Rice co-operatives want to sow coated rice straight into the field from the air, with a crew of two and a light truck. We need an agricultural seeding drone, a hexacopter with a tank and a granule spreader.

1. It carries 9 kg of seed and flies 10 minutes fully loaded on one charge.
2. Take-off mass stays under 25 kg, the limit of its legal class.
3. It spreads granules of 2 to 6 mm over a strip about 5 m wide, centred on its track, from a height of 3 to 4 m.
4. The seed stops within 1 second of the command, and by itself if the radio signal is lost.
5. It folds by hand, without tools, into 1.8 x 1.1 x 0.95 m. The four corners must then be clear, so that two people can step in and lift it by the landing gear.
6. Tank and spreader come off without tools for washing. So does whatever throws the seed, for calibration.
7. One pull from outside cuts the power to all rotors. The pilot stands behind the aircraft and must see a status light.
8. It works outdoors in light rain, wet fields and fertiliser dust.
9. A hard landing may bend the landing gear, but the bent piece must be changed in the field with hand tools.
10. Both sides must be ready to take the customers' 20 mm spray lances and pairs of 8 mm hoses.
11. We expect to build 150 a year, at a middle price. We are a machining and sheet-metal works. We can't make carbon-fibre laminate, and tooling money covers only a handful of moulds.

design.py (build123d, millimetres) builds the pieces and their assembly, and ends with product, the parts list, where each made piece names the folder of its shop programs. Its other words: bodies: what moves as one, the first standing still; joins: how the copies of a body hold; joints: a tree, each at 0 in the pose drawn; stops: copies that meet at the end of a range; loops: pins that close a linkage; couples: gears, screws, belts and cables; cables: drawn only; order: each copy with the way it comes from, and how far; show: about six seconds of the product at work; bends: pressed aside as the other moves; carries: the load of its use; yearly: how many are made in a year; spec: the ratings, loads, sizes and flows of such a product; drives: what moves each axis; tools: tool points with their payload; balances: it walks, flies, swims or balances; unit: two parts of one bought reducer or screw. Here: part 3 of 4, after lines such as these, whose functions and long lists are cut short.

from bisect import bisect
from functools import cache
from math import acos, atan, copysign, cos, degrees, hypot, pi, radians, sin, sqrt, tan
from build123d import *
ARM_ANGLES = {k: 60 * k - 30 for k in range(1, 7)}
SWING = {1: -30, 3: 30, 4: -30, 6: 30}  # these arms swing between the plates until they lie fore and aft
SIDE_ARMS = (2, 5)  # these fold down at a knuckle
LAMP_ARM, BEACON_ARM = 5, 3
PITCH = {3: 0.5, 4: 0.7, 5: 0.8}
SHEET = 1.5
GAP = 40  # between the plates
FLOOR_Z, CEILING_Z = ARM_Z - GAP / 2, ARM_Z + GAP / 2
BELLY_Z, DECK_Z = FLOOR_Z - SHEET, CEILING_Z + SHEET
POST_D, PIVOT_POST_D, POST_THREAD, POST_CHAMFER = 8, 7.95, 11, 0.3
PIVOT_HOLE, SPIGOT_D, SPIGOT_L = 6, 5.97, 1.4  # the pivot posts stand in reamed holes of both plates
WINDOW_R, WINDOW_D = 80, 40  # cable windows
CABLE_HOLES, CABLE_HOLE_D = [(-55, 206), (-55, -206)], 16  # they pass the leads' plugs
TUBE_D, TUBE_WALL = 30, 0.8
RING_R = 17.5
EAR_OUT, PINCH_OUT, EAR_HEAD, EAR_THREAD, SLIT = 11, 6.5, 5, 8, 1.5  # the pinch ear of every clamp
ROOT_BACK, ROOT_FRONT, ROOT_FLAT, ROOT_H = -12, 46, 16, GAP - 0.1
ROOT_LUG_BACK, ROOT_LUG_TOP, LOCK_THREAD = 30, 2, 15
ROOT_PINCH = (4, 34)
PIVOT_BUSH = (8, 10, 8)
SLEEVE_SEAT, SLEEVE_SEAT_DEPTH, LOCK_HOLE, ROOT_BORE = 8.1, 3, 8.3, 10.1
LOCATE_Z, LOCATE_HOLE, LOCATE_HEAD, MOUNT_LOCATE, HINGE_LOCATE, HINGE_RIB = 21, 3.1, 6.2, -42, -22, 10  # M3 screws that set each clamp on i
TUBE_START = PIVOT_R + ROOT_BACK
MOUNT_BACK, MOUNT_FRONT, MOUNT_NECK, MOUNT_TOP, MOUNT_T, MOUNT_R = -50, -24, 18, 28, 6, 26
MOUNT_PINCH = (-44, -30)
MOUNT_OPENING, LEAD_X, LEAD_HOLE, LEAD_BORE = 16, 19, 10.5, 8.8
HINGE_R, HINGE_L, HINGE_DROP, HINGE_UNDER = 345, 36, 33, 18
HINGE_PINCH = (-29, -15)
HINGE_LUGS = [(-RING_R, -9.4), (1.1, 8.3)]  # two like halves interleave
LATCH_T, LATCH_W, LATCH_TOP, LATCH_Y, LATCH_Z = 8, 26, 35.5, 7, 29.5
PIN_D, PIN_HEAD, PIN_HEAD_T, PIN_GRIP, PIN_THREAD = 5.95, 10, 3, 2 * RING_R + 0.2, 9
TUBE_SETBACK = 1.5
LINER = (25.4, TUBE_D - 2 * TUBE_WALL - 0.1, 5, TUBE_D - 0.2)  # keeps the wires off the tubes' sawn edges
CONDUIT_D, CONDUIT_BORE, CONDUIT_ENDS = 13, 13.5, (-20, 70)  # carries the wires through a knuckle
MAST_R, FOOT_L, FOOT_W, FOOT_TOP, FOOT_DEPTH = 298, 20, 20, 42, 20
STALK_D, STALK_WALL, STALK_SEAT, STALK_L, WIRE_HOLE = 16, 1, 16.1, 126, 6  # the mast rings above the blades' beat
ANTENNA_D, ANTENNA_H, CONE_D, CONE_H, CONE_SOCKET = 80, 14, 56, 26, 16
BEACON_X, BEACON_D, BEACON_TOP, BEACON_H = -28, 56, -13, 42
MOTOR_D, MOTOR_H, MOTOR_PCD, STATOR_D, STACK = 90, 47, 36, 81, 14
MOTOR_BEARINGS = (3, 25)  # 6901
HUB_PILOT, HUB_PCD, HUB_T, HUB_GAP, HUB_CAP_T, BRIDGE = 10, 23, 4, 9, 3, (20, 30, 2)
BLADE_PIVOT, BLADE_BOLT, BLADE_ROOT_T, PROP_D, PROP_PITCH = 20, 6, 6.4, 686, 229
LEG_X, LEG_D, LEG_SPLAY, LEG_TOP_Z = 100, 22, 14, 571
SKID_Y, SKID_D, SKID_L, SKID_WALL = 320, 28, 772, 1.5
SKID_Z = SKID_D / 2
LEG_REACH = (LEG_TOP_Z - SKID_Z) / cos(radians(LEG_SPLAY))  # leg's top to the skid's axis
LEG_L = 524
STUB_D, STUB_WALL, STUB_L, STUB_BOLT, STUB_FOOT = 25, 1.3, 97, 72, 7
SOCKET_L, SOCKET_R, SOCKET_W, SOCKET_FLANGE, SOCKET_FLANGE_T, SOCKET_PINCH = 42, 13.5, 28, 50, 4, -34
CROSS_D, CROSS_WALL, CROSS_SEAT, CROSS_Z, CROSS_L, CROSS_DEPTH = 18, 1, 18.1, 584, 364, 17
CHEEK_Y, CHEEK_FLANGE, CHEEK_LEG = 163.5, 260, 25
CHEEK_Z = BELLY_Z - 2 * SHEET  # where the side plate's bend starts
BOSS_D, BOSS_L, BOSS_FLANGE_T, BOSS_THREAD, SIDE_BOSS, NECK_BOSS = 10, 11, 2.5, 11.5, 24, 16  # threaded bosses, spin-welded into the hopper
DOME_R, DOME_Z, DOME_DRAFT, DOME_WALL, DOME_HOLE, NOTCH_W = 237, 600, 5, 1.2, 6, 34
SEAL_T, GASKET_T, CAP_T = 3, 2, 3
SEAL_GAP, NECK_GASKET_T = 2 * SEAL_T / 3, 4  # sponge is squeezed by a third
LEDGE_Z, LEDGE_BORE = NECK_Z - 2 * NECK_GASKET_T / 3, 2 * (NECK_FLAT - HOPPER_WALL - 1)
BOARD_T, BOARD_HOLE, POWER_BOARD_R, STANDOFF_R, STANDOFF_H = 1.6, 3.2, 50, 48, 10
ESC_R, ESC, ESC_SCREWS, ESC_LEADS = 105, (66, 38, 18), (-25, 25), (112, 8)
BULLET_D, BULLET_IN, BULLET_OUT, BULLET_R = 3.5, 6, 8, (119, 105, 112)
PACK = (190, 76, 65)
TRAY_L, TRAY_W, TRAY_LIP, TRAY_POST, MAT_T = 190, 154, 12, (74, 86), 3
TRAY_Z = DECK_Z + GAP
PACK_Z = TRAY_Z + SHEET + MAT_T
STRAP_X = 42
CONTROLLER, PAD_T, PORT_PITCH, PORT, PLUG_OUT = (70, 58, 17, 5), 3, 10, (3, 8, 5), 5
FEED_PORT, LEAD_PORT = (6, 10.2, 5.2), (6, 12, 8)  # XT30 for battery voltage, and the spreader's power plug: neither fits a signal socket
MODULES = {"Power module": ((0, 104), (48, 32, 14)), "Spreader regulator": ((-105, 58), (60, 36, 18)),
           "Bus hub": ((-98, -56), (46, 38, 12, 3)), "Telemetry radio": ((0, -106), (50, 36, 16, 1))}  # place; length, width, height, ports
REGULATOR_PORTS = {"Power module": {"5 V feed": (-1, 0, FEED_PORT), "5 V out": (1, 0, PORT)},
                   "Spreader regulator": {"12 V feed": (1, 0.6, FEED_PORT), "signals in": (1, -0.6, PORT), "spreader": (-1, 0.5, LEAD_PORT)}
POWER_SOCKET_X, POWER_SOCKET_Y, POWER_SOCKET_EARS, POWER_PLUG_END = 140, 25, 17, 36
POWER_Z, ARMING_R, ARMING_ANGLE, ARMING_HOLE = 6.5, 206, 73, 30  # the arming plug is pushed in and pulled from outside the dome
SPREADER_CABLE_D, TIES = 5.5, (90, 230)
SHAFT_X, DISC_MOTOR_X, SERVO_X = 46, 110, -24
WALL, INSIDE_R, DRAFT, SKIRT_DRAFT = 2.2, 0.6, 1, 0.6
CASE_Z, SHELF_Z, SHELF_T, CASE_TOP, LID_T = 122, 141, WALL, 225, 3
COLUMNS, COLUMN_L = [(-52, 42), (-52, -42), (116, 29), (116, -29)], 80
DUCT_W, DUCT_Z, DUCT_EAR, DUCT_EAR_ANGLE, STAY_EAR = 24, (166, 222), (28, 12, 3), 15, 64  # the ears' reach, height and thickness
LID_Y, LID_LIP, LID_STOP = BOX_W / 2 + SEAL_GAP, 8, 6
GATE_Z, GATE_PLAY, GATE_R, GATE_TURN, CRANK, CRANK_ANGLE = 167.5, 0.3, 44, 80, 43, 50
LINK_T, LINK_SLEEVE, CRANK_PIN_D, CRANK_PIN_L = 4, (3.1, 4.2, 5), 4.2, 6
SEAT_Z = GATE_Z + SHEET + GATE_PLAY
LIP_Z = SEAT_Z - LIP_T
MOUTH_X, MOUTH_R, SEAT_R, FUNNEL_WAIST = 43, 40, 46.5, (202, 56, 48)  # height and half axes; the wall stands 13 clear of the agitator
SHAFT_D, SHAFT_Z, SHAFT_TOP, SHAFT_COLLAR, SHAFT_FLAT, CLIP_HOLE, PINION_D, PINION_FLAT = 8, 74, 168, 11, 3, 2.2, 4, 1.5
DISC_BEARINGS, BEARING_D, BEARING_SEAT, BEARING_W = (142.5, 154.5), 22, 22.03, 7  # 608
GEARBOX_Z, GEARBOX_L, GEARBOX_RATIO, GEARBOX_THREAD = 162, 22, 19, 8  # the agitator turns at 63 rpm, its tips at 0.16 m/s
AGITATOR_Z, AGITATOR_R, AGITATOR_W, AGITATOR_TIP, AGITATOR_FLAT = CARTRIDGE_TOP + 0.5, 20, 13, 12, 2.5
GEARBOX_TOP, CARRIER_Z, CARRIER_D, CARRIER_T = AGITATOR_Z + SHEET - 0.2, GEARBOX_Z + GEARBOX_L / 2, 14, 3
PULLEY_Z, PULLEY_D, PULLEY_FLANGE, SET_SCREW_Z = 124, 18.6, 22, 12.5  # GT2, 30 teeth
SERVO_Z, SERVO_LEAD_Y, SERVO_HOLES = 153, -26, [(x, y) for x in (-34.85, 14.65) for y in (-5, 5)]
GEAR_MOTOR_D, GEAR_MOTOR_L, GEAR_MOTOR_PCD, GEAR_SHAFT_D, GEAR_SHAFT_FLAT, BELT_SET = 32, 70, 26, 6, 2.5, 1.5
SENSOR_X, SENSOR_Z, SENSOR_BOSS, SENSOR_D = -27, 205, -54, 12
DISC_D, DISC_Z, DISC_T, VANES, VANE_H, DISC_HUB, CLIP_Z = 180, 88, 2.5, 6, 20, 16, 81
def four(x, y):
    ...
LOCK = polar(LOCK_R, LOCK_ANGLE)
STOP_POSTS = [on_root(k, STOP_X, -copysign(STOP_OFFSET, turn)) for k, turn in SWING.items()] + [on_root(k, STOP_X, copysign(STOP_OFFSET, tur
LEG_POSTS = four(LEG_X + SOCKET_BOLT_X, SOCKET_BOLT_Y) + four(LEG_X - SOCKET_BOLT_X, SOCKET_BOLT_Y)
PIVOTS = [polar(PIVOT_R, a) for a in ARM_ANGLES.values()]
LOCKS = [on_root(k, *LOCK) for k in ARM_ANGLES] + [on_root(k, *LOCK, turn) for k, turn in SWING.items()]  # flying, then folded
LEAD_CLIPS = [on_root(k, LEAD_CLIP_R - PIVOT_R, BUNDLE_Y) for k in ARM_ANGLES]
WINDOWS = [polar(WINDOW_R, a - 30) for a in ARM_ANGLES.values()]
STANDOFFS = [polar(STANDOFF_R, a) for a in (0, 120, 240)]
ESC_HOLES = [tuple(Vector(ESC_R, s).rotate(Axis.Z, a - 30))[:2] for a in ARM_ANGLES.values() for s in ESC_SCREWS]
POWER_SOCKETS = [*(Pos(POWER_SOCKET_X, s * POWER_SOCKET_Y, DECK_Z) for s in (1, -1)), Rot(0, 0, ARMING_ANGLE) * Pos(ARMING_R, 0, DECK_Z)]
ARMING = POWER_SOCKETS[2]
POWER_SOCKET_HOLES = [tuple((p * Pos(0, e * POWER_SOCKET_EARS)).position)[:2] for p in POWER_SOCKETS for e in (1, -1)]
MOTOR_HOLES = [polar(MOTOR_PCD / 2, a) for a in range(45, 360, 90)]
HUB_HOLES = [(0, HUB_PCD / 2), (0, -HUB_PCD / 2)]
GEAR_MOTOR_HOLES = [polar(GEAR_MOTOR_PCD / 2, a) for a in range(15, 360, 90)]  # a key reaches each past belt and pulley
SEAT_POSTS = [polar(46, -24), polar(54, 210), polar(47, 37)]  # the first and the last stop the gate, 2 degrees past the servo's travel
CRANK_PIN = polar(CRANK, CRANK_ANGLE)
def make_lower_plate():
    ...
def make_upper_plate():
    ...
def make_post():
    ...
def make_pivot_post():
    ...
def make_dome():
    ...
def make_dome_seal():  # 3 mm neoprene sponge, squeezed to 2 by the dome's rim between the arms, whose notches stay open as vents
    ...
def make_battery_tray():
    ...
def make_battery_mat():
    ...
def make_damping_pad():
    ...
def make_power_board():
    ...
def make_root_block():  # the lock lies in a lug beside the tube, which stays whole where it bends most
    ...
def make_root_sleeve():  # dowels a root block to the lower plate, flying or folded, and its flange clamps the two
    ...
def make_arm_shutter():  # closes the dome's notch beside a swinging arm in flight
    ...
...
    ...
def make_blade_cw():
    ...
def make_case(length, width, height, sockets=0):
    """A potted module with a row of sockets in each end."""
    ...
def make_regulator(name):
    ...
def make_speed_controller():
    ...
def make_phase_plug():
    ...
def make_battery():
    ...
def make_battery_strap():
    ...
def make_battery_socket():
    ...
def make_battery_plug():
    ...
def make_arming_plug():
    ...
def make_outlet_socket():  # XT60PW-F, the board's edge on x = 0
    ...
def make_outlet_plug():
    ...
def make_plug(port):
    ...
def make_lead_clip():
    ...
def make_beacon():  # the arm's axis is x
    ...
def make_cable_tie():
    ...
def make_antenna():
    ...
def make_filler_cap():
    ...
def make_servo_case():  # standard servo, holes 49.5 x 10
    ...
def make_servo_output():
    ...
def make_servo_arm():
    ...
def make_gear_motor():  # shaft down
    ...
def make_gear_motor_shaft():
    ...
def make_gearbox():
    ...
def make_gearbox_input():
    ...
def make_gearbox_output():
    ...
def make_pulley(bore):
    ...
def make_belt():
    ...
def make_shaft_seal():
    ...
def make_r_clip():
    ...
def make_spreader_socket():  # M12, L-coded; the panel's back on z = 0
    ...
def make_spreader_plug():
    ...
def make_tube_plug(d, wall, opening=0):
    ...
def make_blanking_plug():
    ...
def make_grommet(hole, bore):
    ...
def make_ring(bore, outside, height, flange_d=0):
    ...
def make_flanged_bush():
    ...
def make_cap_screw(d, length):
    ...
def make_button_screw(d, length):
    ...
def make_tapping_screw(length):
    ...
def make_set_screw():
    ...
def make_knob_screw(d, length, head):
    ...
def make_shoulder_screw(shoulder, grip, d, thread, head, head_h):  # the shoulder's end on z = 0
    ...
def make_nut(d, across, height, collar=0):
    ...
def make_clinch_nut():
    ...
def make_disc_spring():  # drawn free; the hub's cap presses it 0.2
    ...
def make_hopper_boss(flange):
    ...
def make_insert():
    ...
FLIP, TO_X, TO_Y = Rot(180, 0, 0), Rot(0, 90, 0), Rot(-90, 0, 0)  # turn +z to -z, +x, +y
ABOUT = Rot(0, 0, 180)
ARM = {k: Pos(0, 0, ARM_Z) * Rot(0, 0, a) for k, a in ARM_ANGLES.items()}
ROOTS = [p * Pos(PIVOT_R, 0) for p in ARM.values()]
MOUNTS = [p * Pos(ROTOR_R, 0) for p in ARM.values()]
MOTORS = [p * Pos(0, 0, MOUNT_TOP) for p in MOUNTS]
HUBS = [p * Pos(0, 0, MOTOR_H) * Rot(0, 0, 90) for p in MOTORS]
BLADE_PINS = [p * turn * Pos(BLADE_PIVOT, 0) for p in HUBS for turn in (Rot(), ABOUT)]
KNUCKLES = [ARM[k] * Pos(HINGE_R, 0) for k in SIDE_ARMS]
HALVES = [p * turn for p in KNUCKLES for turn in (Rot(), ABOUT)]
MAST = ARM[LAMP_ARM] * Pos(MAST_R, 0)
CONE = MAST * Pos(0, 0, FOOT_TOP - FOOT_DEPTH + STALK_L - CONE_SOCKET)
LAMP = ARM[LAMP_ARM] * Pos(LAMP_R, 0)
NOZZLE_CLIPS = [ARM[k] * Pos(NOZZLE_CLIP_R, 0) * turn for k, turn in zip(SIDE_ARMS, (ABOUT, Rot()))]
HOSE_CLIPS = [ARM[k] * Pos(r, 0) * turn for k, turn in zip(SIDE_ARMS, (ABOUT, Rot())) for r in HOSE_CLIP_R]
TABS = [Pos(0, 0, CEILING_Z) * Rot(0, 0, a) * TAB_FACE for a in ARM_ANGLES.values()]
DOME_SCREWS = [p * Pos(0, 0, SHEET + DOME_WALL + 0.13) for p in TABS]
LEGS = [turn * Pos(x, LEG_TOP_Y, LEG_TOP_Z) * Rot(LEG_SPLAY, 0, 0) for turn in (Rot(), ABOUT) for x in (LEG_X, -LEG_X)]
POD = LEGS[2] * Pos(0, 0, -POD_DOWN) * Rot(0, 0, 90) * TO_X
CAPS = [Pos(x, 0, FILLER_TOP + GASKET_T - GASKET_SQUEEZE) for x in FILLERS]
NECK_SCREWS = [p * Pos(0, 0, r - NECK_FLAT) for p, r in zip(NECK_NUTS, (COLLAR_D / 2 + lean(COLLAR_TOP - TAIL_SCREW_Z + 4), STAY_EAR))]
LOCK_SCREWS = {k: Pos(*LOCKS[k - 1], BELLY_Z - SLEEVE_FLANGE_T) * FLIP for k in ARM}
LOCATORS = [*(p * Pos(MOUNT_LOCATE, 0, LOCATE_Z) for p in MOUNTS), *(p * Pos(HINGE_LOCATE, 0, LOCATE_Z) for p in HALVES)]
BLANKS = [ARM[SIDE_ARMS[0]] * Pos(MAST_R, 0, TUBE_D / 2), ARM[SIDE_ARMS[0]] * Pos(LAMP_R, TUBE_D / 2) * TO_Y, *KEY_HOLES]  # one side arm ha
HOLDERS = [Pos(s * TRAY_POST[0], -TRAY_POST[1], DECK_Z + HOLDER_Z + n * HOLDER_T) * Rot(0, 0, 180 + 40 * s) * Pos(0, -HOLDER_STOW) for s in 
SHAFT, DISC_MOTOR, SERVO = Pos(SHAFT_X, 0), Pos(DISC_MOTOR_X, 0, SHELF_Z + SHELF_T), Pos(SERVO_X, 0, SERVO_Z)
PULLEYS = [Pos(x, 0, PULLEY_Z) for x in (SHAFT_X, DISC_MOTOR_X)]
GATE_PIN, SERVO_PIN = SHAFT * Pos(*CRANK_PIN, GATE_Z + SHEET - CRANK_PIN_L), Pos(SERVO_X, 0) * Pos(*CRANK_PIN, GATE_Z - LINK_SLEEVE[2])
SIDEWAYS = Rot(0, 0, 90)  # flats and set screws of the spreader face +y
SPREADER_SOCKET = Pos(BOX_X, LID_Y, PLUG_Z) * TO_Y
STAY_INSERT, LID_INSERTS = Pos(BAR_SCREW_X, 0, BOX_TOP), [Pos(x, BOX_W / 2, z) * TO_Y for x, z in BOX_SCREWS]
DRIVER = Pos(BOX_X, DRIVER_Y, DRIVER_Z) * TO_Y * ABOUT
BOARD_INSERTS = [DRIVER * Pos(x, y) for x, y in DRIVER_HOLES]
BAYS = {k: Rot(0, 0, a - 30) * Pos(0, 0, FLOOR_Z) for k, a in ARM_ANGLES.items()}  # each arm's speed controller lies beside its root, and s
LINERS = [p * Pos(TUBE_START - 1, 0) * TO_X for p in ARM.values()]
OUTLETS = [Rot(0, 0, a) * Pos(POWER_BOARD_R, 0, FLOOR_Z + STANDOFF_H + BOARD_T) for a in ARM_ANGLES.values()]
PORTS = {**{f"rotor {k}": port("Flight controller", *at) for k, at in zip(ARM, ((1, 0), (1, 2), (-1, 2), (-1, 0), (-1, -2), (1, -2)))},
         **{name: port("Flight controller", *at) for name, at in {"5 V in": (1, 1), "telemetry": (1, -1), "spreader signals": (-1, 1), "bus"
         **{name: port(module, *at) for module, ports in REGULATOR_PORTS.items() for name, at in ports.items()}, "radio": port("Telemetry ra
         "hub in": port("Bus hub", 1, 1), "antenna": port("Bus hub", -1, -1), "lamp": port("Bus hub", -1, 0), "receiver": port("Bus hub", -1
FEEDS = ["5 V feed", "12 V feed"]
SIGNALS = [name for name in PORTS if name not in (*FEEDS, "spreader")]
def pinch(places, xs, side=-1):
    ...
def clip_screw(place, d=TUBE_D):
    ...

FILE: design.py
if __name__ == "__main__":
    post, pivot_post, root_block, swing_tube, stub_tube, side_tube = make_post(), make_pivot_post(), make_root_block(), make_swing_tube(), make_stub_tube(), make_side_tube()
    hinge_half, hinge_pin, mount, hub, hub_cap = make_hinge_half(), make_hinge_pin(), make_motor_mount(), make_propeller_hub(), make_hub_cap()
    base, stator, windings, bell, blade_ccw, blade_cw = make_motor_base(), make_motor_stator(), make_motor_windings(), make_motor_bell(), make_blade_ccw(), make_blade_cw()
    leg_socket, leg, cross_tube, skid, skid_stub = make_leg_socket(), make_leg(), make_cross_tube(), make_skid(), make_skid_stub()
    nozzle_clip, hose_clip, esc, insert, signal_plug = make_nozzle_clip(), make_hose_clip(), make_speed_controller(), make_insert(), make_plug(PORT)
    lock_nut_4, lock_nut_5, blade_bolt = make_nut(4, 7, 3.2, 5), make_nut(5, 8, 4.7, 6.2), make_shoulder_screw(BLADE_BOLT, HUB_T + HUB_GAP + HUB_CAP_T, 5, 9.5, 10, 4.5)
    dome_screw, arm_lock, hopper_screw = make_knob_screw(4, 8, 20), make_knob_screw(5, 16, 20), make_knob_screw(5, 12, 25)
    assembly = Compound(children=[
        Pos(0, 0, BELLY_Z) * make_lower_plate(),  # Lower plate-1
        Pos(0, 0, CEILING_Z) * make_upper_plate(),  # Upper plate-1
        *[Pos(x, y, FLOOR_Z) * post for x, y in STOP_POSTS + LEG_POSTS],  # Post
        *[Pos(x, y, DECK_Z) * post for x, y in four(*TRAY_POST)],  # Post
        *[Pos(x, y, FLOOR_Z) * pivot_post for x, y in PIVOTS],  # Pivot post
        *[Pos(x, y, BELLY_Z) * FLIP * make_button_screw(4, 10) for x, y in PIVOTS + STOP_POSTS],  # Plate screw with thread lock
        *[Pos(x, y, DECK_Z) * make_button_screw(4, 10) for x, y in PIVOTS + STOP_POSTS + LEG_POSTS],  # Plate screw with thread lock
        *[Pos(x, y, CEILING_Z) * FLIP * make_button_screw(4, 10) for x, y in four(*TRAY_POST)],  # Plate screw with thread lock
        *[Pos(x, y, TRAY_Z + SHEET) * make_button_screw(4, 10) for x, y in four(*TRAY_POST)],  # Plate screw with thread lock
        *[p * FLIP * make_clinch_nut() for p in TABS],  # Dome clinch nut
        *[Pos(x, y, BELLY_Z) * make_grommet(CABLE_HOLE_D, 6) for x, y in CABLE_HOLES],  # Cable grommet
        *[Pos(x, y, CEILING_Z) * make_grommet(WINDOW_D, 34) for x, y in WINDOWS],  # Deck grommet
        Pos(0, 0, FLOOR_Z) * make_dome_seal(),  # Dome seal-1
        Location() * make_dome(),  # Dome-1
        *[p * dome_screw for p in DOME_SCREWS],  # Dome screw
        *[Pos(x, y, FLOOR_Z) * make_nut(3, 5.5, STANDOFF_H) for x, y in STANDOFFS],  # Board standoff
        Pos(0, 0, FLOOR_Z + STANDOFF_H) * make_power_board(),  # Power board-1
        *[p * make_outlet_socket() for p in OUTLETS],  # Outlet socket
        *[p * make_outlet_plug() for p in OUTLETS],  # Outlet plug
        *[p * Pos(ESC_R, 0) * SIDEWAYS * esc for p in BAYS.values()],  # Speed controller
        *[p * Pos(r, ESC[0] / 2, ESC_LEADS[1]) * TO_Y * make_phase_plug() for p in BAYS.values() for r in BULLET_R],  # Phase plug
        *[Pos(x, y, FLOOR_Z) * Rot(0, 0, a) * make_lead_clip() for (x, y), a in zip(LEAD_CLIPS, ARM_ANGLES.values())],  # Lead clip
        *[Pos(x, y, BELLY_Z) * FLIP * make_button_screw(3, 6) for x, y in STANDOFFS + ESC_HOLES + LEAD_CLIPS],  # Small screw with thread lock
        *[Pos(x, y, FLOOR_Z + STANDOFF_H + BOARD_T) * make_button_screw(3, 6) for x, y in STANDOFFS],  # Small screw with thread lock
        *[Pos(x, y, CEILING_Z) * FLIP * make_button_screw(3, 6) for x, y in POWER_SOCKET_HOLES],  # Small screw with thread lock
        *[p * Pos(0, 0, BOARD_T) * make_button_screw(3, 6) for p in BOARD_INSERTS],  # Small screw with thread lock
        Pos(SERVO_X, 0, GATE_Z + 3) * make_button_screw(3, 6),  # Small screw with thread lock-33
        Pos(0, 0, DECK_Z) * make_damping_pad(),  # Damping pad-1
        Pos(0, 0, DECK_Z + PAD_T) * make_case(*CONTROLLER),  # Flight controller-1
        Pos(*MODULES["Power module"][0], DECK_Z) * make_regulator("Power module"),  # Power module-1
        Pos(*MODULES["Spreader regulator"][0], DECK_Z) * make_regulator("Spreader regulator"),  # Spreader regulator-1
        Pos(*MODULES["Bus hub"][0], DECK_Z) * make_case(*MODULES["Bus hub"][1]),  # Bus hub-1
        Pos(*MODULES["Telemetry radio"][0], DECK_Z) * make_case(*MODULES["Telemetry radio"][1]),  # Telemetry radio-1
        *[PORTS[name] * signal_plug for name in SIGNALS],  # Signal plug
        *[PORTS[name] * make_plug(FEED_PORT) for name in FEEDS],  # Feed plug
        PORTS["spreader"] * make_plug(LEAD_PORT),  # Spreader lead plug-1
        *[p * make_battery_socket() for p in POWER_SOCKETS],  # Battery socket
        *[p * make_battery_plug() for p in POWER_SOCKETS[:2]],  # Battery plug
        ARMING * make_arming_plug(),  # Arming plug-1
        *[p * make_blade_holder() for p in HOLDERS],  # Blade holder
        Pos(0, 0, TRAY_Z) * make_battery_tray(),  # Battery tray-1
        Pos(0, 0, TRAY_Z + SHEET) * make_battery_mat(),  # Battery mat-1
        *[Pos(0, s * (TRAY_W - PACK[1]) / 2, PACK_Z) * make_battery() for s in (1, -1)],  # Battery
        *[Pos(x, 0, TRAY_Z) * make_battery_strap() for x in (STRAP_X, -STRAP_X)],  # Battery strap
        *[p * root_block for p in ROOTS],  # Root block
        *[Pos(x, y, BELLY_Z) * make_root_sleeve() for x, y in LOCKS[:6]],  # Root sleeve
        *[ROOTS[k - 1] * Rot(180 * (turn < 0), 0, 0) * make_arm_shutter() for k, turn in SWING.items()],  # Arm shutter
        *[p * turn * Pos(0, 0, -ROOT_H / 2) * make_ring(*PIVOT_BUSH) for p in ROOTS for turn in (Rot(), FLIP)],  # Pivot bush
        *[p * make_cap_screw(4, 12) for p in pinch(ROOTS, ROOT_PINCH)],  # Root pinch screw
        *[LOCK_SCREWS[k] * arm_lock for k in SWING],  # Arm lock screw
        *[LOCK_SCREWS[k] * make_cap_screw(5, 16) for k in SIDE_ARMS],  # Root bolt
        *[ARM[k] * Pos(TUBE_START, 0) * swing_tube for k in SWING],  # Swing tube
        *[ARM[k] * Pos(TUBE_START, 0) * stub_tube for k in SIDE_ARMS],  # Stub tube
        *[p * Pos(TUBE_SETBACK, 0) * side_tube for p in KNUCKLES],  # Side tube
        *[p * make_ring(*LINER) for p in LINERS],  # Tube liner
        *[p * Pos(1 - TUBE_SETBACK, 0) * TO_X * FLIP * make_ring(CONDUIT_BORE, *LINER[1:]) for p in HALVES],  # Conduit bush
        *[p * make_blanking_plug() for p in BLANKS],  # Blanking plug
        *[p * hinge_half for p in HALVES],  # Hinge half
        *[p * Pos(0, y, -HINGE_DROP) * turn * make_flanged_bush() for p in HALVES for y, turn in ((HINGE_LUGS[0][1], TO_Y), (HINGE_LUGS[1][0], TO_Y * FLIP))],  # Hinge bush
        *[p * make_cap_screw(4, 12) for p in pinch(HALVES, HINGE_PINCH, 1)],  # Hinge pinch screw
        *[p * Pos(0, RING_R, -HINGE_DROP) * TO_Y * hinge_pin for p in KNUCKLES],  # Hinge pin
        *[p * Pos(0, RING_R - PIN_GRIP, -HINGE_DROP) * TO_Y * FLIP * lock_nut_5 for p in KNUCKLES],  # Hinge nut
        *[p * Pos(LATCH_T, LATCH_Y, LATCH_Z) * TO_X * make_knob_screw(4, 16, 16) for p in KNUCKLES],  # Hinge lock screw
        *[p * mount for p in MOUNTS],  # Motor mount
        *[p * make_cap_screw(4, 12) for p in pinch(MOUNTS, MOUNT_PINCH)],  # Mount pinch screw
        *[p * make_button_screw(3, 8) for p in LOCATORS],  # Locating screw
        MOUNTS[BEACON_ARM - 1] * Pos(BEACON_X, 0) * make_beacon(),  # Beacon-1
        *[p * Pos(MOUNT_FRONT, 0) * TO_X * make_tube_plug(TUBE_D, TUBE_WALL, 12) for p in MOUNTS],  # Arm plug
        *[p * Pos(x, y, -MOUNT_T) * FLIP * make_button_screw(4, 12) for p in MOTORS for x, y in MOTOR_HOLES],  # Motor screw with thread lock
        *[p * Pos(LEAD_X, 0, -MOUNT_T - 1) * make_ring(LEAD_BORE, LEAD_HOLE, MOUNT_T + 1, 13) for p in MOTORS],  # Lead bush
        *[p * base for p in MOTORS],  # Motor base
        *[p * stator for p in MOTORS],  # Motor stator
        *[p * windings for p in MOTORS],  # Motor windings
        *[p * Pos(0, 0, -MOTOR_H) * bell for p in HUBS],  # Motor bell
        *[p * Pos(0, 0, z) * make_ring(16, 24, 6) for p in MOTORS for z in MOTOR_BEARINGS],  # Motor bearing outer ring
        *[p * Pos(0, 0, z) * make_ring(12, 15.8, 6) for p in MOTORS for z in MOTOR_BEARINGS],  # Motor bearing inner ring
        *[p * Pos(0, 0, MOTOR_BEARINGS[0] - 1) * make_ring(11.2, 15, 1) for p in MOTORS],  # Motor circlip
        *[p * hub for p in HUBS],  # Propeller hub
        *[p * Pos(0, 0, HUB_T + HUB_GAP) * hub_cap for p in HUBS],  # Hub cap
        *[p * Pos(x, y, HUB_T + HUB_GAP + HUB_CAP_T) * make_cap_screw(3, 25) for p in HUBS for x, y in HUB_HOLES],  # Hub screw with thread lock
        *[p * blade_bolt for p in BLADE_PINS],  # Blade bolt
        *[p * FLIP * Rot(0, 0, 30) * lock_nut_5 for p in BLADE_PINS],  # Blade nut
        *[p * Pos(0, 0, HUB_T) * make_ring(6.4, 16, 1) for p in BLADE_PINS],  # Thrust washer
        *[p * Pos(0, 0, HUB_T + 1 + BLADE_ROOT_T) * make_ring(6.4, 16, 1) for p in BLADE_PINS],  # Friction washer
        *[p * Pos(0, 0, HUB_T + 2 + BLADE_ROOT_T) * make_disc_spring() for p in BLADE_PINS],  # Disc spring
        *[p * Pos(0, 0, HUB_T + 1) * blade_ccw for i, p in enumerate(BLADE_PINS) if i % 4 < 2],  # Propeller blade CCW
        *[p * Pos(0, 0, HUB_T + 1) * blade_cw for i, p in enumerate(BLADE_PINS) if i % 4 > 1],  # Propeller blade CW
        MAST * make_mast_foot(),  # Mast foot-1
        pinch([MAST], [0])[0] * make_cap_screw(4, 12),  # Mast pinch screw-1
        MAST * Pos(0, 0, FOOT_TOP - FOOT_DEPTH + STALK_L) * TO_X * make_mast_stalk(),  # Mast stalk-1
        *[p * Pos(0, 0, TUBE_D / 2 - 2) * make_ring(4.5, WIRE_HOLE, 6.5) for p in (MAST, LAMP * TO_Y)],  # Wire bush
        CONE * make_antenna_seat(),  # Antenna seat-1
        CONE * Pos(0, 0, CONE_H) * make_antenna(),  # Satellite antenna-1
        LAMP * make_lamp_housing(),  # Lamp housing-1

        LAMP * LAMP_FRONT.location * Pos(0, 0, 10) * FLIP * make_case(56, 32, 6),  # Status lamp-1
        LAMP * LAMP_FRONT.location * make_lamp_lens(),  # Lamp lens-1
        *[p * nozzle_clip for p in NOZZLE_CLIPS],  # Nozzle clip
        *[p * hose_clip for p in HOSE_CLIPS],  # Hose clip
        *[p * make_tapping_screw(13) for p in [*map(clip_screw, NOZZLE_CLIPS + HOSE_CLIPS + [LAMP]), clip_screw(POD, LEG_D)]],  # Clip screw
        POD * make_receiver_pod(),  # Receiver pod-1
        POD * Pos(0, 14) * TO_Y * make_case(36, 24, 10),  # Control receiver-1
        Pos(0, -CHEEK_Y, CHEEK_Z) * Rot(90, 0, 0) * make_left_side_plate(),  # Left side plate-1
        Pos(0, CHEEK_Y, CHEEK_Z) * ABOUT * Rot(90, 0, 0) * make_right_side_plate(),  # Right side plate-1
        *[Pos(x, -CROSS_L / 2, CROSS_Z) * SIDEWAYS * cross_tube for x in (LEG_X, -LEG_X)],  # Cross tube
        *[p * leg_socket for p in LEGS],  # Leg socket
        *[Pos(x, y, BELLY_Z - SHEET - SOCKET_FLANGE_T) * FLIP * make_cap_screw(4, 16) for x, y in LEG_POSTS],  # Socket screw with thread lock
        *[p * Pos(-EAR_HEAD, SOCKET_R + PINCH_OUT, SOCKET_PINCH) * TO_X * FLIP * make_cap_screw(4, 12) for p in LEGS],  # Leg pinch screw
        *[p * TO_X * leg for p in LEGS],  # Leg
        *[p * TO_X * Pos(LEG_L, 0) * make_leg_insert() for p in LEGS],  # Leg insert
        *[p * Pos(0, 0, -LEG_REACH) * Rot(0, -90, 0) * skid_stub for p in LEGS],  # Skid stub
        *[p * Pos(STUB_D / 2, 0, STUB_BOLT - LEG_REACH) * TO_X * make_button_screw(4, 30) for p in LEGS],  # Stub bolt
        *[p * Pos(-STUB_D / 2, 0, STUB_BOLT - LEG_REACH) * TO_X * FLIP * lock_nut_4 for p in LEGS],  # Stub nut
        *[Pos(-SKID_L / 2, y, SKID_Z) * skid for y in (SKID_Y, -SKID_Y)],  # Skid
        *[Pos(x, y, SKID_Z) * Rot(0, copysign(90, x), 0) * make_tube_plug(SKID_D, SKID_WALL) for x, y in four(SKID_L / 2, SKID_Y)],  # Skid plug
        *[LEGS[1] * Pos(0, 0, -down) * make_cable_tie() for down in TIES],  # Cable tie
        Location() * make_hopper(),  # Hopper-1
        *[p * make_hopper_boss(SIDE_BOSS) for p in HOPPER_NUTS],  # Hopper boss
        *[p * make_hopper_boss(NECK_BOSS) for p in NECK_NUTS],  # Neck boss
        *[p * Pos(0, 0, BOSS_FLANGE_T + SHEET) * hopper_screw for p in HOPPER_NUTS],  # Hopper screw
        *[p * make_filler_cap() for p in CAPS],  # Filler cap
        *[p * Pos(0, 0, -GASKET_T) * make_cap_gasket() for p in CAPS],  # Cap gasket
        Pos(0, 0, LEDGE_Z) * make_neck_gasket(),  # Neck gasket-1
        Location() * make_spreader_housing(),  # Spreader housing-1
        Location() * make_spreader_throat(),  # Spreader throat-1
        Location() * make_disc_guard(),  # Disc guard-1
        Location() * make_seed_funnel(),  # Seed funnel-1
        Pos(MOUTH_X, 0, SEAT_Z + SHEET) * make_mouth_gasket(),  # Mouth gasket-1
        Location() * make_control_box(),  # Control box-1
        Location() * make_box_stay(),  # Box stay-1
        *[p * Pos(0, 0, DUCT_EAR[2]) * make_button_screw(3, 10) for p in DUCT_SCREWS],  # Duct screw
        *[p * Pos(0, 0, -WALL - 0.08) * FLIP * make_nut(3, 5.5, 2.4, 4) for p in DUCT_SCREWS],  # Duct nut
        *[Pos(x, y, CASE_TOP - COLUMN_L) * make_nut(3, 5.5, COLUMN_L) for x, y in COLUMNS],  # Spreader standoff
        *[Pos(x, y, CASE_Z - LID_T) * FLIP * make_cap_screw(3, 35) for x, y in COLUMNS],  # Guard screw
        Location() * make_control_box_lid(),  # Control box lid-1
        Pos(0, LID_Y) * Rot(90, 0, 0) * make_lid_gasket(),  # Lid gasket-1
        *[p * Pos(0, 0, SEAL_GAP + LID_T) * make_button_screw(3, 10) for p in LID_INSERTS],  # Lid screw
        *[p * insert for p in [STAY_INSERT, *LID_INSERTS, *BOARD_INSERTS]],  # Insert
        *[p * Pos(0, 0, LID_T) * make_button_screw(3, 8) for p in [*(Pos(x, y, CASE_TOP) for x, y in COLUMNS), STAY_INSERT]],  # Cover screw
        *[p * make_knob_screw(5, 12, 16) for p in NECK_SCREWS],  # Neck screw
        SHAFT * make_bearing_cartridge(),  # Bearing cartridge-1
        *[SHAFT * Pos(0, 0, z) * make_ring(12.7, BEARING_D, BEARING_W) for z in DISC_BEARINGS],  # Disc bearing outer ring
        *[SHAFT * Pos(0, 0, z) * make_ring(SHAFT_D, 12.5, BEARING_W) for z in DISC_BEARINGS],  # Disc bearing inner ring
        SHAFT * make_gearbox(),  # Agitator gearbox-1
        SHAFT * SIDEWAYS * make_gearbox_input(),  # Gearbox input-1
        SHAFT * SIDEWAYS * make_gearbox_output(),  # Gearbox output-1
        SHAFT * Pos(0, 0, GEARBOX_Z + GEARBOX_L + 0.5) * make_shaft_seal(),  # Shaft seal-1
        SHAFT * SIDEWAYS * make_disc_shaft(),  # Disc shaft-1
        SHAFT * SIDEWAYS * Pos(0, 0, DISC_Z) * make_spreading_disc(),  # Spreading disc-1
        SHAFT * SIDEWAYS * Pos(0, 0, CLIP_Z) * make_r_clip(),  # Disc R-clip-1
        SHAFT * SIDEWAYS * Pos(0, 0, AGITATOR_Z + SHEET) * FLIP * make_agitator(),  # Agitator-1
        SHAFT * Pos(0, 0, AGITATOR_Z + SHEET) * make_ring(3.2, 12, 1),  # Agitator washer-1
        SHAFT * Pos(0, 0, AGITATOR_Z + SHEET + 1) * make_button_screw(3, 8),  # Agitator screw with thread lock-1
        DISC_MOTOR * SIDEWAYS * make_gear_motor(),  # Disc motor-1
        DISC_MOTOR * SIDEWAYS * make_gear_motor_shaft(),  # Disc motor shaft-1
        *[Pos(DISC_MOTOR_X + x, y, SHELF_Z - 0.5) * make_ring(3.2, 7, 0.5) for x, y in GEAR_MOTOR_HOLES],  # Disc motor washer
        *[Pos(DISC_MOTOR_X + x, y, SHELF_Z - 0.5) * FLIP * make_button_screw(3, 8) for x, y in GEAR_MOTOR_HOLES],  # Disc motor screw
        PULLEYS[0] * SIDEWAYS * make_pulley(SHAFT_D),  # Pulley-1
        PULLEYS[1] * SIDEWAYS * make_pulley(GEAR_SHAFT_D),  # Motor pulley-1
        *[p * Pos(0, flat + 5, SET_SCREW_Z) * TO_Y * make_set_screw() for p, flat in zip(PULLEYS, (SHAFT_FLAT, GEAR_SHAFT_FLAT))],  # Pulley set screw
        Pos((SHAFT_X + DISC_MOTOR_X) / 2, 0, PULLEY_Z + 1.5) * make_belt(),  # Belt-1
        SHAFT * Pos(0, 0, GATE_Z) * make_gate(),  # Gate-1
        SHAFT * Pos(0, 0, LIP_Z) * make_gate_lip(),  # Gate lip-1
        SHAFT * Pos(0, 0, SEAT_Z) * make_gate_seat(),  # Gate seat-1
        *[SHAFT * Pos(x, y, SEAT_Z + SHEET) * make_tapping_screw(9.5) for x, y in SEAT_POSTS],  # Seat screw
        Pos(SERVO_X, 0) * Pos(*CRANK_PIN, GATE_Z - (CRANK_PIN_L - SHEET + LINK_T) / 2) * make_gate_link(),  # Gate link-1
        GATE_PIN * make_ring(3, CRANK_PIN_D, CRANK_PIN_L),  # Crank pin-1
        GATE_PIN * FLIP * make_button_screw(3, 5),  # Crank screw with thread lock-1
        SERVO_PIN * make_ring(*LINK_SLEEVE),  # Link sleeve-1
        SERVO_PIN * FLIP * make_button_screw(3, 8),  # Link screw with thread lock-1
        SERVO * make_servo_case(),  # Gate servo-1
        SERVO * make_servo_output(),  # Gate servo output-1
        SERVO * make_servo_arm(),  # Servo arm-1
        *[SERVO * Pos(x, y, 2.5) * make_tapping_screw(9.5) for x, y in SERVO_HOLES],  # Servo screw
        Pos(SENSOR_X, 0, SENSOR_Z) * TO_X * FLIP * make_ring(0, SENSOR_D, 30),  # Empty sensor-1
        DRIVER * make_driver_board(),  # Driver board-1
        SPREADER_SOCKET * make_spreader_socket(),  # Spreader socket-1
        SPREADER_SOCKET * Pos(0, 0, LID_T) * make_nut(12, 14, 2),  # Spreader socket nut-1
        SPREADER_SOCKET * make_spreader_plug(),  # Spreader plug-1
    ])


# ---------------------------------------------------------------- product
def of(name, *numbers):
    return [f"{name}-{n}" for n in numbers]


def run(name, first, last):
    return of(name, *range(first, last + 1))


def share(name, k, count):
    """The k-th set of so many copies."""
    return run(name, (k - 1) * count + 1, k * count)


def spot(place, *point):
    return [round(v, 3) for v in (place * Pos(*point)).position]


def way(place, *direction):
    return [round(v, 6) for v in (place * Pos(*direction)).position - place.position]


def thread(d, start, end, male=False, pitch=None):
    return {"male": male, "d": d, "pitch": pitch or PITCH[d], "from": list(start), "to": list(end)}


def pinch_threads(xs, side=1):
    return [thread(4, (x, RING_R + PINCH_OUT, side * SLIT / 2), (x, RING_R + PINCH_OUT, side * EAR_THREAD)) for x in xs]


def made(folder, material, finish, **more):
    return {"folder": folder, "material": material, "finish": finish, **more}


def unit(name, material, finish, grams, **more):
    return {"bought": name, "material": material, "finish": finish, "grams": grams, **more}


def stainless(name):
    return {"bought": name, "material": "stainless steel 304", "finish": "stainless steel"}


def knob(d, length, head, grams):
    return unit(f"knob screw M{d} x {length}, nylon head {head}, stainless stud with locking patch", "stainless steel 304", BLACK, grams, threads=[thread(d, (0, 0, 0), (0, 0, -length), True)])


AL, HARD_AL, SOFT_AL, STEEL = "aluminium 6061-T6", "aluminium 7075-T6", "aluminium 5052-H32", "stainless steel 304"
DARK, BLACK, RED, PALE = "black anodised", "black plastic", "#b01c2c plastic", "aluminium"
OUTRUNNER = "brushless outrunner motor 8114, 100 KV, 44.4 V, 35 A, 1500 W, 36 slots, 42 poles, sensorless"
SERVO_NAME = "sealed digital servo, standard size, metal gears 250:1, potentiometer, 12 V, 1.2 A at stall, 1.6 N m"
GEARBOX = "planetary gearbox 22 mm, two stages, 19:1, 1 N m, input bore 4 with a flat, output shaft 8 with two flats and M3"
GEAR_MOTOR = "planetary gear motor 32 mm, 5.2:1, 12 V, 20 W, 1200 rpm, 0.16 N m, with suppression capacitors"
PLATE_SCREW, MOTOR_SCREW, HUB_SCREW, SOCKET_SCREW, LINK_SCREW, CRANK_SCREW, AGITATOR_SCREW, SMALL_SCREW = (
    f"{n} screw with thread lock" for n in ("Plate", "Motor", "Hub", "Socket", "Link", "Crank", "Agitator", "Small"))
post_ends = lambda z0, z1: [thread(4, (0, 0, z0), (0, 0, z0 + POST_THREAD)), thread(4, (0, 0, z1), (0, 0, z1 - POST_THREAD))]
locate_thread = lambda x: thread(3, (x, 0, LOCATE_Z), (x, 0, TUBE_D / 2))

# Every machine screw without a lock nut is set with medium thread lock, or has a nylon patch where it passes through ASA;
# only some of their names say so
pieces = {
    "Lower plate": made("lower_plate", HARD_AL, DARK),
    "Upper plate": made("upper_plate", AL, DARK),
    "Post": made("post", AL, DARK, threads=post_ends(0, GAP)),
    "Pivot post": made("pivot_post", "stainless steel 303", "stainless steel", threads=post_ends(-SPIGOT_L, GAP + SPIGOT_L)),
    "Dome": made("dome", "ASA", "#e4e6ee plastic"),
    "Dome seal": made("dome_seal", "foam", "black rubber"),
    "Damping pad": made("damping_pad", "foam", "black rubber"),
    "Battery tray": made("battery_tray", SOFT_AL, DARK),
    "Battery mat": made("battery_mat", "foam", "black rubber"),
    "Power board": made("power_board", "FR4", "green plastic"),
    "Root block": made("root_block", AL, DARK, threads=[*pinch_threads(ROOT_PINCH), thread(5, (*LOCK, SLEEVE_SEAT_DEPTH - ROOT_H / 2), (*LOCK, LOCK_THREAD - ROOT_H / 2))]),
    "Root sleeve": made("root_sleeve", "stainless steel 303", "stainless steel"),
    "Arm shutter": made("arm_shutter", "PA12", "#e4e6ee plastic"),
    "Swing tube": made("swing_tube", HARD_AL, DARK),
    "Stub tube": made("stub_tube", HARD_AL, DARK),
    "Side tube": made("side_tube", HARD_AL, DARK),
    "Hinge half": made("hinge_half", AL, DARK, threads=[*pinch_threads(HINGE_PINCH, -1), thread(4, (0, LATCH_Y, LATCH_Z), (-LATCH_T, LATCH_Y, LATCH_Z)), locate_thread(HINGE_LOCATE)]),
    "Hinge pin": made("hinge_pin", "stainless steel 303", "stainless steel", threads=[thread(5, (0, 0, -PIN_GRIP - PIN_RELIEF[1]), (0, 0, -PIN_GRIP - PIN_THREAD), True)]),
    "Motor mount": made("motor_mount", AL, DARK, threads=[*pinch_threads(MOUNT_PINCH), locate_thread(MOUNT_LOCATE)]),
    "Propeller hub": made("propeller_hub", HARD_AL, DARK),
    "Hub cap": made("hub_cap", HARD_AL, DARK),
    "Mast foot": made("mast_foot", AL, DARK, threads=pinch_threads([0])),
    "Mast stalk": made("mast_stalk", HARD_AL, DARK),
    "Antenna seat": made("antenna_seat", "PA12", "dark grey plastic"),
    "Lamp housing": made("lamp_housing", "PA12", BLACK),
    "Lamp lens": made("lamp_lens", "acrylic", "#c4f5c4 plastic"),
    "Nozzle clip": made("nozzle_clip", "PA12", "#6e6e78 plastic"),
    "Hose clip": made("hose_clip", "PA12", BLACK),
    "Blade holder": made("blade_holder", "foam", "black rubber"),
    "Receiver pod": made("receiver_pod", "PA12", BLACK),
    "Left side plate": made("left_side_plate", SOFT_AL, DARK),
    "Right side plate": made("right_side_plate", SOFT_AL, DARK),
    "Cross tube": made("cross_tube", HARD_AL, DARK),
    "Leg socket": made("leg_socket", AL, DARK, threads=[thread(4, (SLIT / 2, SOCKET_R + PINCH_OUT, SOCKET_PINCH), (EAR_THREAD, SOCKET_R + PINCH_OUT, SOCKET_PINCH))]),
    "Leg": made("leg", HARD_AL, DARK),
    "Leg insert": made("leg_insert", "PA12", "white plastic"),
    "Skid": made("skid", AL, PALE),
    "Skid stub": made("skid_stub", AL, PALE),
    "Hopper": made("hopper", "HDPE", "#efece8 plastic"),
    "Cap gasket": made("cap_gasket", "rubber EPDM", "black rubber"),
    "Neck gasket": made("neck_gasket", "foam", "black rubber"),
    "Mouth gasket": made("mouth_gasket", "foam", "black rubber"),
    "Lid gasket": made("lid_gasket", "foam", "black rubber"),
    "Gate lip": made("gate_lip", "foam", "black rubber"),
    "Spreader housing": made("spreader_housing", "ASA", RED),
    "Spreader throat": made("spreader_throat", "ASA", RED),
    "Control box": made("control_box", "PA12", RED),
    "Box stay": made("box_stay", "PA12", RED),
    "Seed funnel": made("seed_funnel", "PA12", "white plastic"),
    "Disc guard": made("disc_guard", "ASA", RED),
    "Control box lid": made("control_box_lid", "PA12", RED),
    "Spreading disc": made("spreading_disc", "PA12", "#cdbfa6 plastic"),
    "Bearing cartridge": made("bearing_cartridge", AL, PALE),
    "Disc shaft": made("disc_shaft", "stainless steel 303", "stainless steel"),
    "Agitator": made("agitator", STEEL, "stainless steel"),
    "Gate": made("gate", STEEL, "stainless steel"),
    "Gate seat": made("gate_seat", STEEL, "stainless steel"),
    "Gate link": made("gate_link", "acetal (POM)", "white plastic"),
    "Driver board": made("driver_board", "FR4", "green plastic"),
    "Motor base": unit(OUTRUNNER, "aluminium", "#857a4a paint", 62, threads=[thread(4, (x, y, 0), (x, y, 6.5)) for x, y in MOTOR_HOLES]),
    "Motor stator": unit(OUTRUNNER, "electrical steel", "steel", 105),
    "Motor windings": unit(OUTRUNNER, "copper", "#c9a04a paint", 95),
    "Motor bell": unit(OUTRUNNER, "aluminium, steel and magnets", DARK, 130, threads=[thread(3, (x, y, MOTOR_H), (x, y, MOTOR_H - 10)) for x, y in HUB_HOLES]),
    "Motor bearing outer ring": unit(OUTRUNNER, "stainless steel 420", "steel", 7),
    "Motor bearing inner ring": unit(OUTRUNNER, "stainless steel 420", "steel", 3.5),
    "Motor circlip": unit(OUTRUNNER, "stainless steel 420", "steel", 0.6),
    "Propeller blade CCW": unit("folding propeller blade 27 x 9, anticlockwise", "carbon fibre", "dark grey plastic", 42),
    "Propeller blade CW": unit("folding propeller blade 27 x 9, clockwise", "carbon fibre", "dark grey plastic", 42),
    "Speed controller": unit("brushless speed controller 60 A, 6 to 12 cells, potted, with heat sink and bullet sockets", "aluminium", DARK, 74, threads=[thread(3, (x, 0, 0), (x, 0, 6)) for x in ESC_SCREWS]),
    "Flight controller": unit("flight controller 5 V 3 W with gyros, accelerometers and barometer", "ABS", "dark grey plastic", 60),
    "Power module": unit("power module, step-down regulator 60 V to 5 V 5 A, XT30 inlet", "ABS", BLACK, 28),
    "Spreader regulator": unit("step-down regulator 60 V to 12 V 10 A, XT30 inlet, with signal pass-through", "aluminium", DARK, 64),
    "Bus hub": unit("signal bus hub, 6 ports", "ABS", BLACK, 20),
    "Telemetry radio": unit("telemetry radio 920 MHz 5 V 1 W", "ABS", BLACK, 28),
    "Control receiver": unit("control receiver 2.4 GHz 5 V, potted", "ABS", BLACK, 11),
    "Satellite antenna": unit("satellite receiver with antenna and compass 5 V", "ASA", "dark grey plastic", 48),
    "Status lamp": unit("LED status lamp module 5 V 1 W", "PC", "green plastic", 10),
    "Beacon": unit("green LED beacon with its own rechargeable cell and switch, on a saddle for a 35 mm tube", "PC", "#b4c8c4 plastic", 22),
    "Battery": unit("lithium polymer battery 22.2 V 16 Ah, 355 Wh, 15 C, with protection board, 200 A fuse and thermistor", "lithium polymer", "#2a3550 plastic", 2100),
    "Battery strap": unit("hook-and-loop strap 20 x 500", "fabric", "black rubber", 9),
    "Battery socket": unit("QS8-S socket, 110 A, 300 A peak, on a flange with brass nuts", "PA6", BLACK, 22, threads=[thread(3, (0, y, 0), (0, y, 5)) for y in (POWER_SOCKET_EARS, -POWER_SOCKET_EARS)]),
    "Battery plug": unit("QS8-S anti-spark plug, 110 A, 300 A peak", "PA6", BLACK, 16),
    "Arming plug": unit("QS8-S anti-spark arming plug, 110 A, 300 A peak, poles bridged by an 8 AWG pull loop, with hood", "PA6", RED, 25),
    "Phase plug": unit("bullet plug 3.5 mm, 60 A, sleeved", "PA6 on gilt brass", BLACK, 0.7),
    "Outlet socket": unit("XT60PW-F board socket, 60 A peak", "PA6", "yellow plastic", 4),
    "Outlet plug": unit("XT60 cable plug, 60 A peak", "PA6", "yellow plastic", 3.5),
    "Signal plug": unit("latching signal plug, keyed, 6 contacts, 3 A", "PA6", "white plastic", 0.3),
    "Feed plug": unit("XT30 cable plug, 15 A", "PA6", "yellow plastic", 1),
    "Spreader lead plug": unit("latching power plug, keyed, 6 contacts, 10 A", "PA6", BLACK, 1.5),
    "Filler cap": unit("vented tank cap, thread 104 x 6", "PP", "#efece8 plastic", 42),
    "Gate servo": unit(SERVO_NAME, "PA6-GF30", BLACK, 58),
    "Gate servo output": unit(SERVO_NAME, "stainless steel 303", "steel", 1.5, threads=[thread(3, (0, 0, 15.4), (0, 0, 10.4))]),
    "Servo arm": unit("servo arm 43 mm, 25-tooth spline", "aluminium", DARK, 4, threads=[thread(3, (*CRANK_PIN, GATE_Z - SERVO_Z), (*CRANK_PIN, GATE_Z - SERVO_Z + 3))]),
    "Disc motor": unit(GEAR_MOTOR, "zinc steel", "zinc steel", 215, threads=[thread(3, (x, y, 0), (x, y, 7)) for x, y in GEAR_MOTOR_HOLES]),
    "Disc motor shaft": unit(GEAR_MOTOR, "stainless steel 303", "steel", 6),
    "Agitator gearbox": unit(GEARBOX, "steel", "steel", 34),
    "Gearbox input": unit(GEARBOX, "steel", "steel", 3.5),
    "Gearbox output": unit(GEARBOX, "stainless steel 303", "steel", 7, threads=[thread(3, (0, 0, GEARBOX_TOP), (0, 0, GEARBOX_TOP - GEARBOX_THREAD))]),
    "Pulley": unit("timing pulley GT2, 30 teeth, 6 mm belt, bore 8", "aluminium", "aluminium", 10, threads=[thread(4, (9, 0, SET_SCREW_Z), (4, 0, SET_SCREW_Z))]),
    "Motor pulley": unit("timing pulley GT2, 30 teeth, 6 mm belt, bore 6", "aluminium", "aluminium", 11, threads=[thread(4, (9, 0, SET_SCREW_Z), (3, 0, SET_SCREW_Z))]),
    "Belt": unit("timing belt GT2, 6 wide, endless, 188 long, 94 teeth", "rubber", "black rubber", 1.5),
    "Shaft seal": unit("rotary shaft seal 8 x 22 x 7, type A, nbr", "rubber", "black rubber", 5.1),
    "Disc R-clip": unit("R-clip 2 mm for a 16 mm hub, stainless", "stainless spring steel 301", "stainless steel", 2.3, flexible=True),
    "Empty sensor": unit("capacitive level sensor, smooth barrel 12 x 30, 12 V, NPN", "PBT-GF30", "orange plastic", 12),
    "Spreader socket": unit("sealed panel socket M12, L-coded, 5 pins, 63 V, 16 A", "zinc", "nickel", 9, threads=[thread(12, (0, 0, 0), (0, 0, 9.5), True, 1)]),
    "Spreader socket nut": unit("panel nut M12 x 1", "brass", "nickel", 1, threads=[thread(12, (0, 0, 0), (0, 0, 2), pitch=1)]),
    "Spreader plug": unit("sealed cable plug M12, L-coded, 5 contacts, 63 V, 16 A", "TPU", BLACK, 16, threads=[thread(12, (0, 0, 5.5), (0, 0, 9.5), pitch=1)]),
    "Arm plug": unit("finned rubber plug for tube 30, with cable opening", "rubber EPDM", "light grey plastic", 4),
    "Skid plug": unit("finned rubber plug for tube 28", "rubber EPDM", "dark grey plastic", 4.5),
    "Tube liner": unit("flanged cable bush for tube 30, bore 25.4", "PA6", BLACK, 0.8),
    "Conduit bush": unit("flanged cable bush for tube 30, bore 13.5", "PA6", BLACK, 2),
    "Blanking plug": unit("rubber blanking plug for a 6 mm hole", "rubber EPDM", "black rubber", 0.15),
    "Lead clip": unit("stand-off cable clamp 20 high for a 7 mm bundle, nylon with a brass thread M3", "PA6", BLACK, 1.2, threads=[thread(3, (0, 0, 0), (0, 0, 7))]),
    "Cable tie": unit("cable tie 4.8, weatherproof", "PA6", BLACK, 1, flexible=True),
    "Cable grommet": unit("slit rubber grommet for a 16 mm hole, 16 x 6, 1.5 mm panel", "rubber", "black rubber", 1.5),
    "Deck grommet": unit("rubber grommet for a 40 mm hole, 40 x 34, 1.5 mm panel", "rubber", "black rubber", 3.5),
    "Board standoff": unit("hexagon standoff M3 x 10, female-female, nylon with brass threads", "PA6", BLACK, 0.3, threads=[thread(3, (0, 0, 0), (0, 0, STANDOFF_H))]),
    "Pivot bush": unit("wrapped composite bush 8 x 10 x 8", "mild steel strip with sintered bronze and PTFE lining", "tin-plated steel", 1.7),
    "Hinge bush": unit("flanged plain bush 6 x 8 x 6, flange 12, plastic", "acetal (POM)", "dark grey plastic", 0.3),
    "Thrust washer": unit("ptfe washer 6.4 x 16 x 1", "PTFE", "white plastic", 0.4),
    "Friction washer": unit("hard washer 6.4 x 16 x 1, stainless", "stainless steel 420", "stainless steel", 1.3),
    "Disc spring": unit("stainless disc spring DIN 2093 C, 12.5 x 6.2 x 0.35, 150 N", "stainless spring steel 301", "stainless steel", 0.25, flexible=True),
    "Lead bush": unit("rubber cable bush for a 10.5 mm hole, bore 8.8", "rubber", "black rubber", 0.2),
    "Wire bush": unit("rubber cable bush for a 6 mm hole, bore 4.5", "rubber", "black rubber", 0.1),
    "Agitator washer": unit("large washer 3.2 x 12 x 1, stainless", STEEL, "stainless steel", 0.8),
    "Blade bolt": unit("shoulder screw 6 x 16, M5, ISO 7379, stainless", STEEL, "stainless steel", 7.3, threads=[thread(5, (0, 0, 0), (0, 0, -9.5), True)]),
    "Link sleeve": unit("pivot sleeve 3.1 x 4.2 x 5, stainless", STEEL, "stainless steel", 0.25),
    "Crank pin": unit("self-clinching standoff M3 x 6 for stainless sheet, barrel 4.2", "stainless steel 420", "stainless steel", 0.4, threads=[thread(3, (0, 0, 0), (0, 0, CRANK_PIN_L))]),
    **{name: unit(f"spin-weld boss, flange {d}, round a closed brass insert M5", "HDPE", "#efece8 plastic", grams, threads=[thread(5, (0, 0, BOSS_FLANGE_T), (0, 0, BOSS_FLANGE_T - BOSS_THREAD))])
       for name, d, grams in (("Hopper boss", SIDE_BOSS, 4), ("Neck boss", NECK_BOSS, 3.5))},
    "Dome screw": knob(4, 8, 20, 3.5),
    "Arm lock screw": knob(5, 16, 20, 5.5),
    "Hinge lock screw": knob(4, 16, 16, 3.5),
    "Neck screw": knob(5, 12, 16, 4.5),
    "Spreader standoff": unit("hexagon standoff M3 x 80, female-female, aluminium", "aluminium", "aluminium", 4.3, threads=[thread(3, (0, 0, 0), (0, 0, 12)), thread(3, (0, 0, COLUMN_L), (0, 0, COLUMN_L - 12))]),
    "Hopper screw": knob(5, 12, 25, 6.5),
    "Disc bearing outer ring": {"bought": "BEARING 608"},
    "Disc bearing inner ring": {"bought": "BEARING 608"},
    "Insert": {"bought": "INSERT M3x4"},
    **{name: stainless(size) for size, names in {
        "ISO7380 M4x10": [PLATE_SCREW], "ISO7380 M4x12": [MOTOR_SCREW], "ISO7380 M4x30": ["Stub bolt"], "ISO7380 M3x5": [CRANK_SCREW], "ISO7380 M3x6": [SMALL_SCREW],
        "ISO7380 M3x8": ["Cover screw", "Disc motor screw", "Locating screw", AGITATOR_SCREW, LINK_SCREW], "ISO7380 M3x10": ["Lid screw", "Duct screw"], "ISO7089 M3": ["Disc motor washer"],
        "ISO4762 M4x12": [f"{n} pinch screw" for n in ("Root", "Hinge", "Mount", "Mast", "Leg")], "ISO4762 M4x16": [SOCKET_SCREW], "ISO4762 M3x35": ["Guard screw"],
        "ISO4762 M3x25": [HUB_SCREW], "ISO4762 M5x16": ["Root bolt"], "ISO4026 M4x5": ["Pulley set screw"], "ISO10511 M3": ["Duct nut"], "ISO10511 M4": ["Stub nut"], "ISO7040 M5": ["Hinge nut", "Blade nut"],
        "TAPPING 2.9x13": ["Clip screw"], "TAPPING 2.9x9.5": ["Seat screw", "Servo screw"], "CLINCH M4": ["Dome clinch nut"],
    }.items() for name in names},
}

ABOVE, BELOW, TAIL, NOSE, RIGHT, LEFT = [0, 0, 1], [0, 0, -1], [1, 0, 0], [-1, 0, 0], [0, 1, 0], [0, -1, 0]


def put(copies, side=ABOVE, travel=30):
    return {"put": [copies] if isinstance(copies, str) else copies, "from": side, "travel": travel}


def group(name, first, *steps):
    return {"group": name, "steps": [{"put": [first]}, *steps]}


def hinge(name, on, at, axis=ABOVE, **more):
    return {"name": name, "type": "hinge", "on": on, "moves": name, "at": at, "axis": axis, **more}


def hand_screw(name, copies, place, pitch, length, on="frame"):
    """A screw that is turned by hand; gives its joint and the value at which it lets go."""
    bodies[name] = copies
    out = round(length / pitch * 360)
    joints.append({"name": name, "type": "screw", "on": on, "moves": name, "at": spot(place, 0, 0, 0), "axis": way(place, 0, 0, 1), "pitch": pitch, "range": [0, out], "comes_out": True})
    return {name: out}


bodies, joints, stops, drives, arm_steps, rotor_steps, arms_unlocked = {"frame": ["Lower plate-1"]}, [], [], [], [], [], {}
joins = [
    *([c, "Upper plate-1", "press"] for c in run("Dome clinch nut", 1, 6)),
    ["Crank pin-1", "Gate-1", "press"],  # these clinch: the sheet flows into an undercut
    ["Dome seal-1", "Lower plate-1", "glue"], ["Battery mat-1", "Battery tray-1", "glue"],
    ["Flight controller-1", "Damping pad-1", "glue"], *([f"{n}-1", "Upper plate-1", "glue"] for n in ["Damping pad", *MODULES]),  # double-sided tape, which peels off
    *([f"Battery plug-{n}", f"Battery socket-{n}", "press"] for n in (1, 2)),
    *(j for n in ARM for j in ([f"Outlet socket-{n}", "Power board-1", "solder"], [f"Outlet plug-{n}", f"Outlet socket-{n}", "press"])),
    *([c, f"Speed controller-{k}", "press"] for k in ARM for c in share("Phase plug", k, 3)),
    # all plugs part by hand: their contacts grip, and the signal plugs latch
    *([f"Signal plug-{n}", f"{name}-1", "press"] for n, name in enumerate(["Flight controller"] * 10 + [*REGULATOR_PORTS, "Telemetry radio"] + ["Bus hub"] * 4, 1)),
    *([f"Feed plug-{n}", f"{name}-1", "press"] for n, name in enumerate(REGULATOR_PORTS, 1)), ["Spreader lead plug-1", "Spreader regulator-1", "press"],
    *([c, post, "clamp"] for n, post in ((1, "Post-20"), (2, "Post-19")) for c in share("Blade holder", n, 3)), ["Beacon-1", f"Motor mount-{BEACON_ARM}", "glue"],
    *([f"Blanking plug-{n}", c, "press"] for n, c in enumerate(("Stub tube-1", "Side tube-1", "Spreader housing-1", "Spreader housing-1"), 1)),
    *([strap, c, "tie"] for strap in run("Battery strap", 1, 2) for c in ("Battery-1", "Battery-2", "Battery tray-1")),  # closed by hook and loop
    ["Mast foot-1", "Stub tube-2", "clamp"], ["Wire bush-1", "Mast foot-1", "glue"], ["Wire bush-2", "Lamp housing-1", "glue"],
    ["Mast stalk-1", "Mast foot-1", "glue"], ["Antenna seat-1", "Mast stalk-1", "glue"], ["Satellite antenna-1", "Antenna seat-1", "glue"],
    ["Lamp housing-1", "Side tube-2", "clamp"], ["Status lamp-1", "Lamp housing-1", "glue"], ["Lamp lens-1", "Lamp housing-1", "glue"],
    ["Receiver pod-1", "Leg-3", "clamp"], ["Control receiver-1", "Receiver pod-1", "glue"], *([c, "Leg-2", "tie"] for c in run("Cable tie", 1, 2)),
    *(j for n, cross in zip((1, 2, 3, 4), (1, 2, 2, 1)) for j in ([f"Leg socket-{n}", f"Leg-{n}", "clamp"], [f"Cross tube-{cross}", f"Leg socket-{n}", "glue"],
                                                                  [f"Skid stub-{n}", f"Skid-{(n + 1) // 2}", "weld"], [f"Skid plug-{n}", f"Skid-{(n + 1) // 2}", "press"])),
    *([f"Leg insert-{n}", f"Leg-{n}", "glue"] for n in (1, 2, 3, 4)),
    *([c, "Hopper-1", "weld"] for c in run("Hopper boss", 1, 4) + run("Neck boss", 1, 2)), *([f"Cap gasket-{n}", f"Filler cap-{n}", "press"] for n in (1, 2)),
    ["Neck gasket-1", "Spreader throat-1", "glue"], ["Mouth gasket-1", "Gate seat-1", "glue"], ["Gate lip-1", "Spreader housing-1", "glue"], ["Lid gasket-1", "Control box lid-1", "glue"],
    ["Seed funnel-1", "Spreader throat-1", "glue"], ["Empty sensor-1", "Seed funnel-1", "glue"],
    *([c, "Control box-1", "press"] for c in run("Insert", 1, 7)),  # knurled, and melted in
    ["Bearing cartridge-1", "Spreader housing-1", "glue"],
    # the journals are k5, and plain bushes are sold oversize; both are drawn at their nominal size
    ["Shaft seal-1", "Bearing cartridge-1", "press"], *([c, "Disc shaft-1", "press"] for c in run("Disc bearing inner ring", 1, 2)),
    *([c, "Bearing cartridge-1", "glue"] for c in ["Agitator gearbox-1", *run("Disc bearing outer ring", 1, 2)]),  # slip fits with removable retaining compound: no force passes the balls
    ["Disc R-clip-1", "Spreading disc-1", "clamp"],  # its straight leg is the cross pin that drives the disc
]

bodies["arming plug"] = ["Arming plug-1"]
joints.append({"name": "arming plug", "type": "slide", "on": "frame", "moves": "arming plug", "at": spot(ARMING, 0, 0, POWER_Z), "axis": way(ARMING, 1, 0, 0), "range": [0, 50], "loose": True})
dome_off = {"arming plug": 50}  # the dome lifts only with the drives cut
for n, place in enumerate(DOME_SCREWS, 1):
    dome_off |= hand_screw(f"dome screw {n}", of("Dome screw", n), place, PITCH[4], 10)
bodies["dome"] = ["Dome-1"]
joints.append({"name": "dome", "type": "slide", "on": "frame", "moves": "dome", "at": [0, 0, DOME_Z], "axis": ABOVE, "range": [0, 250], "loose": True, "after": dome_off})
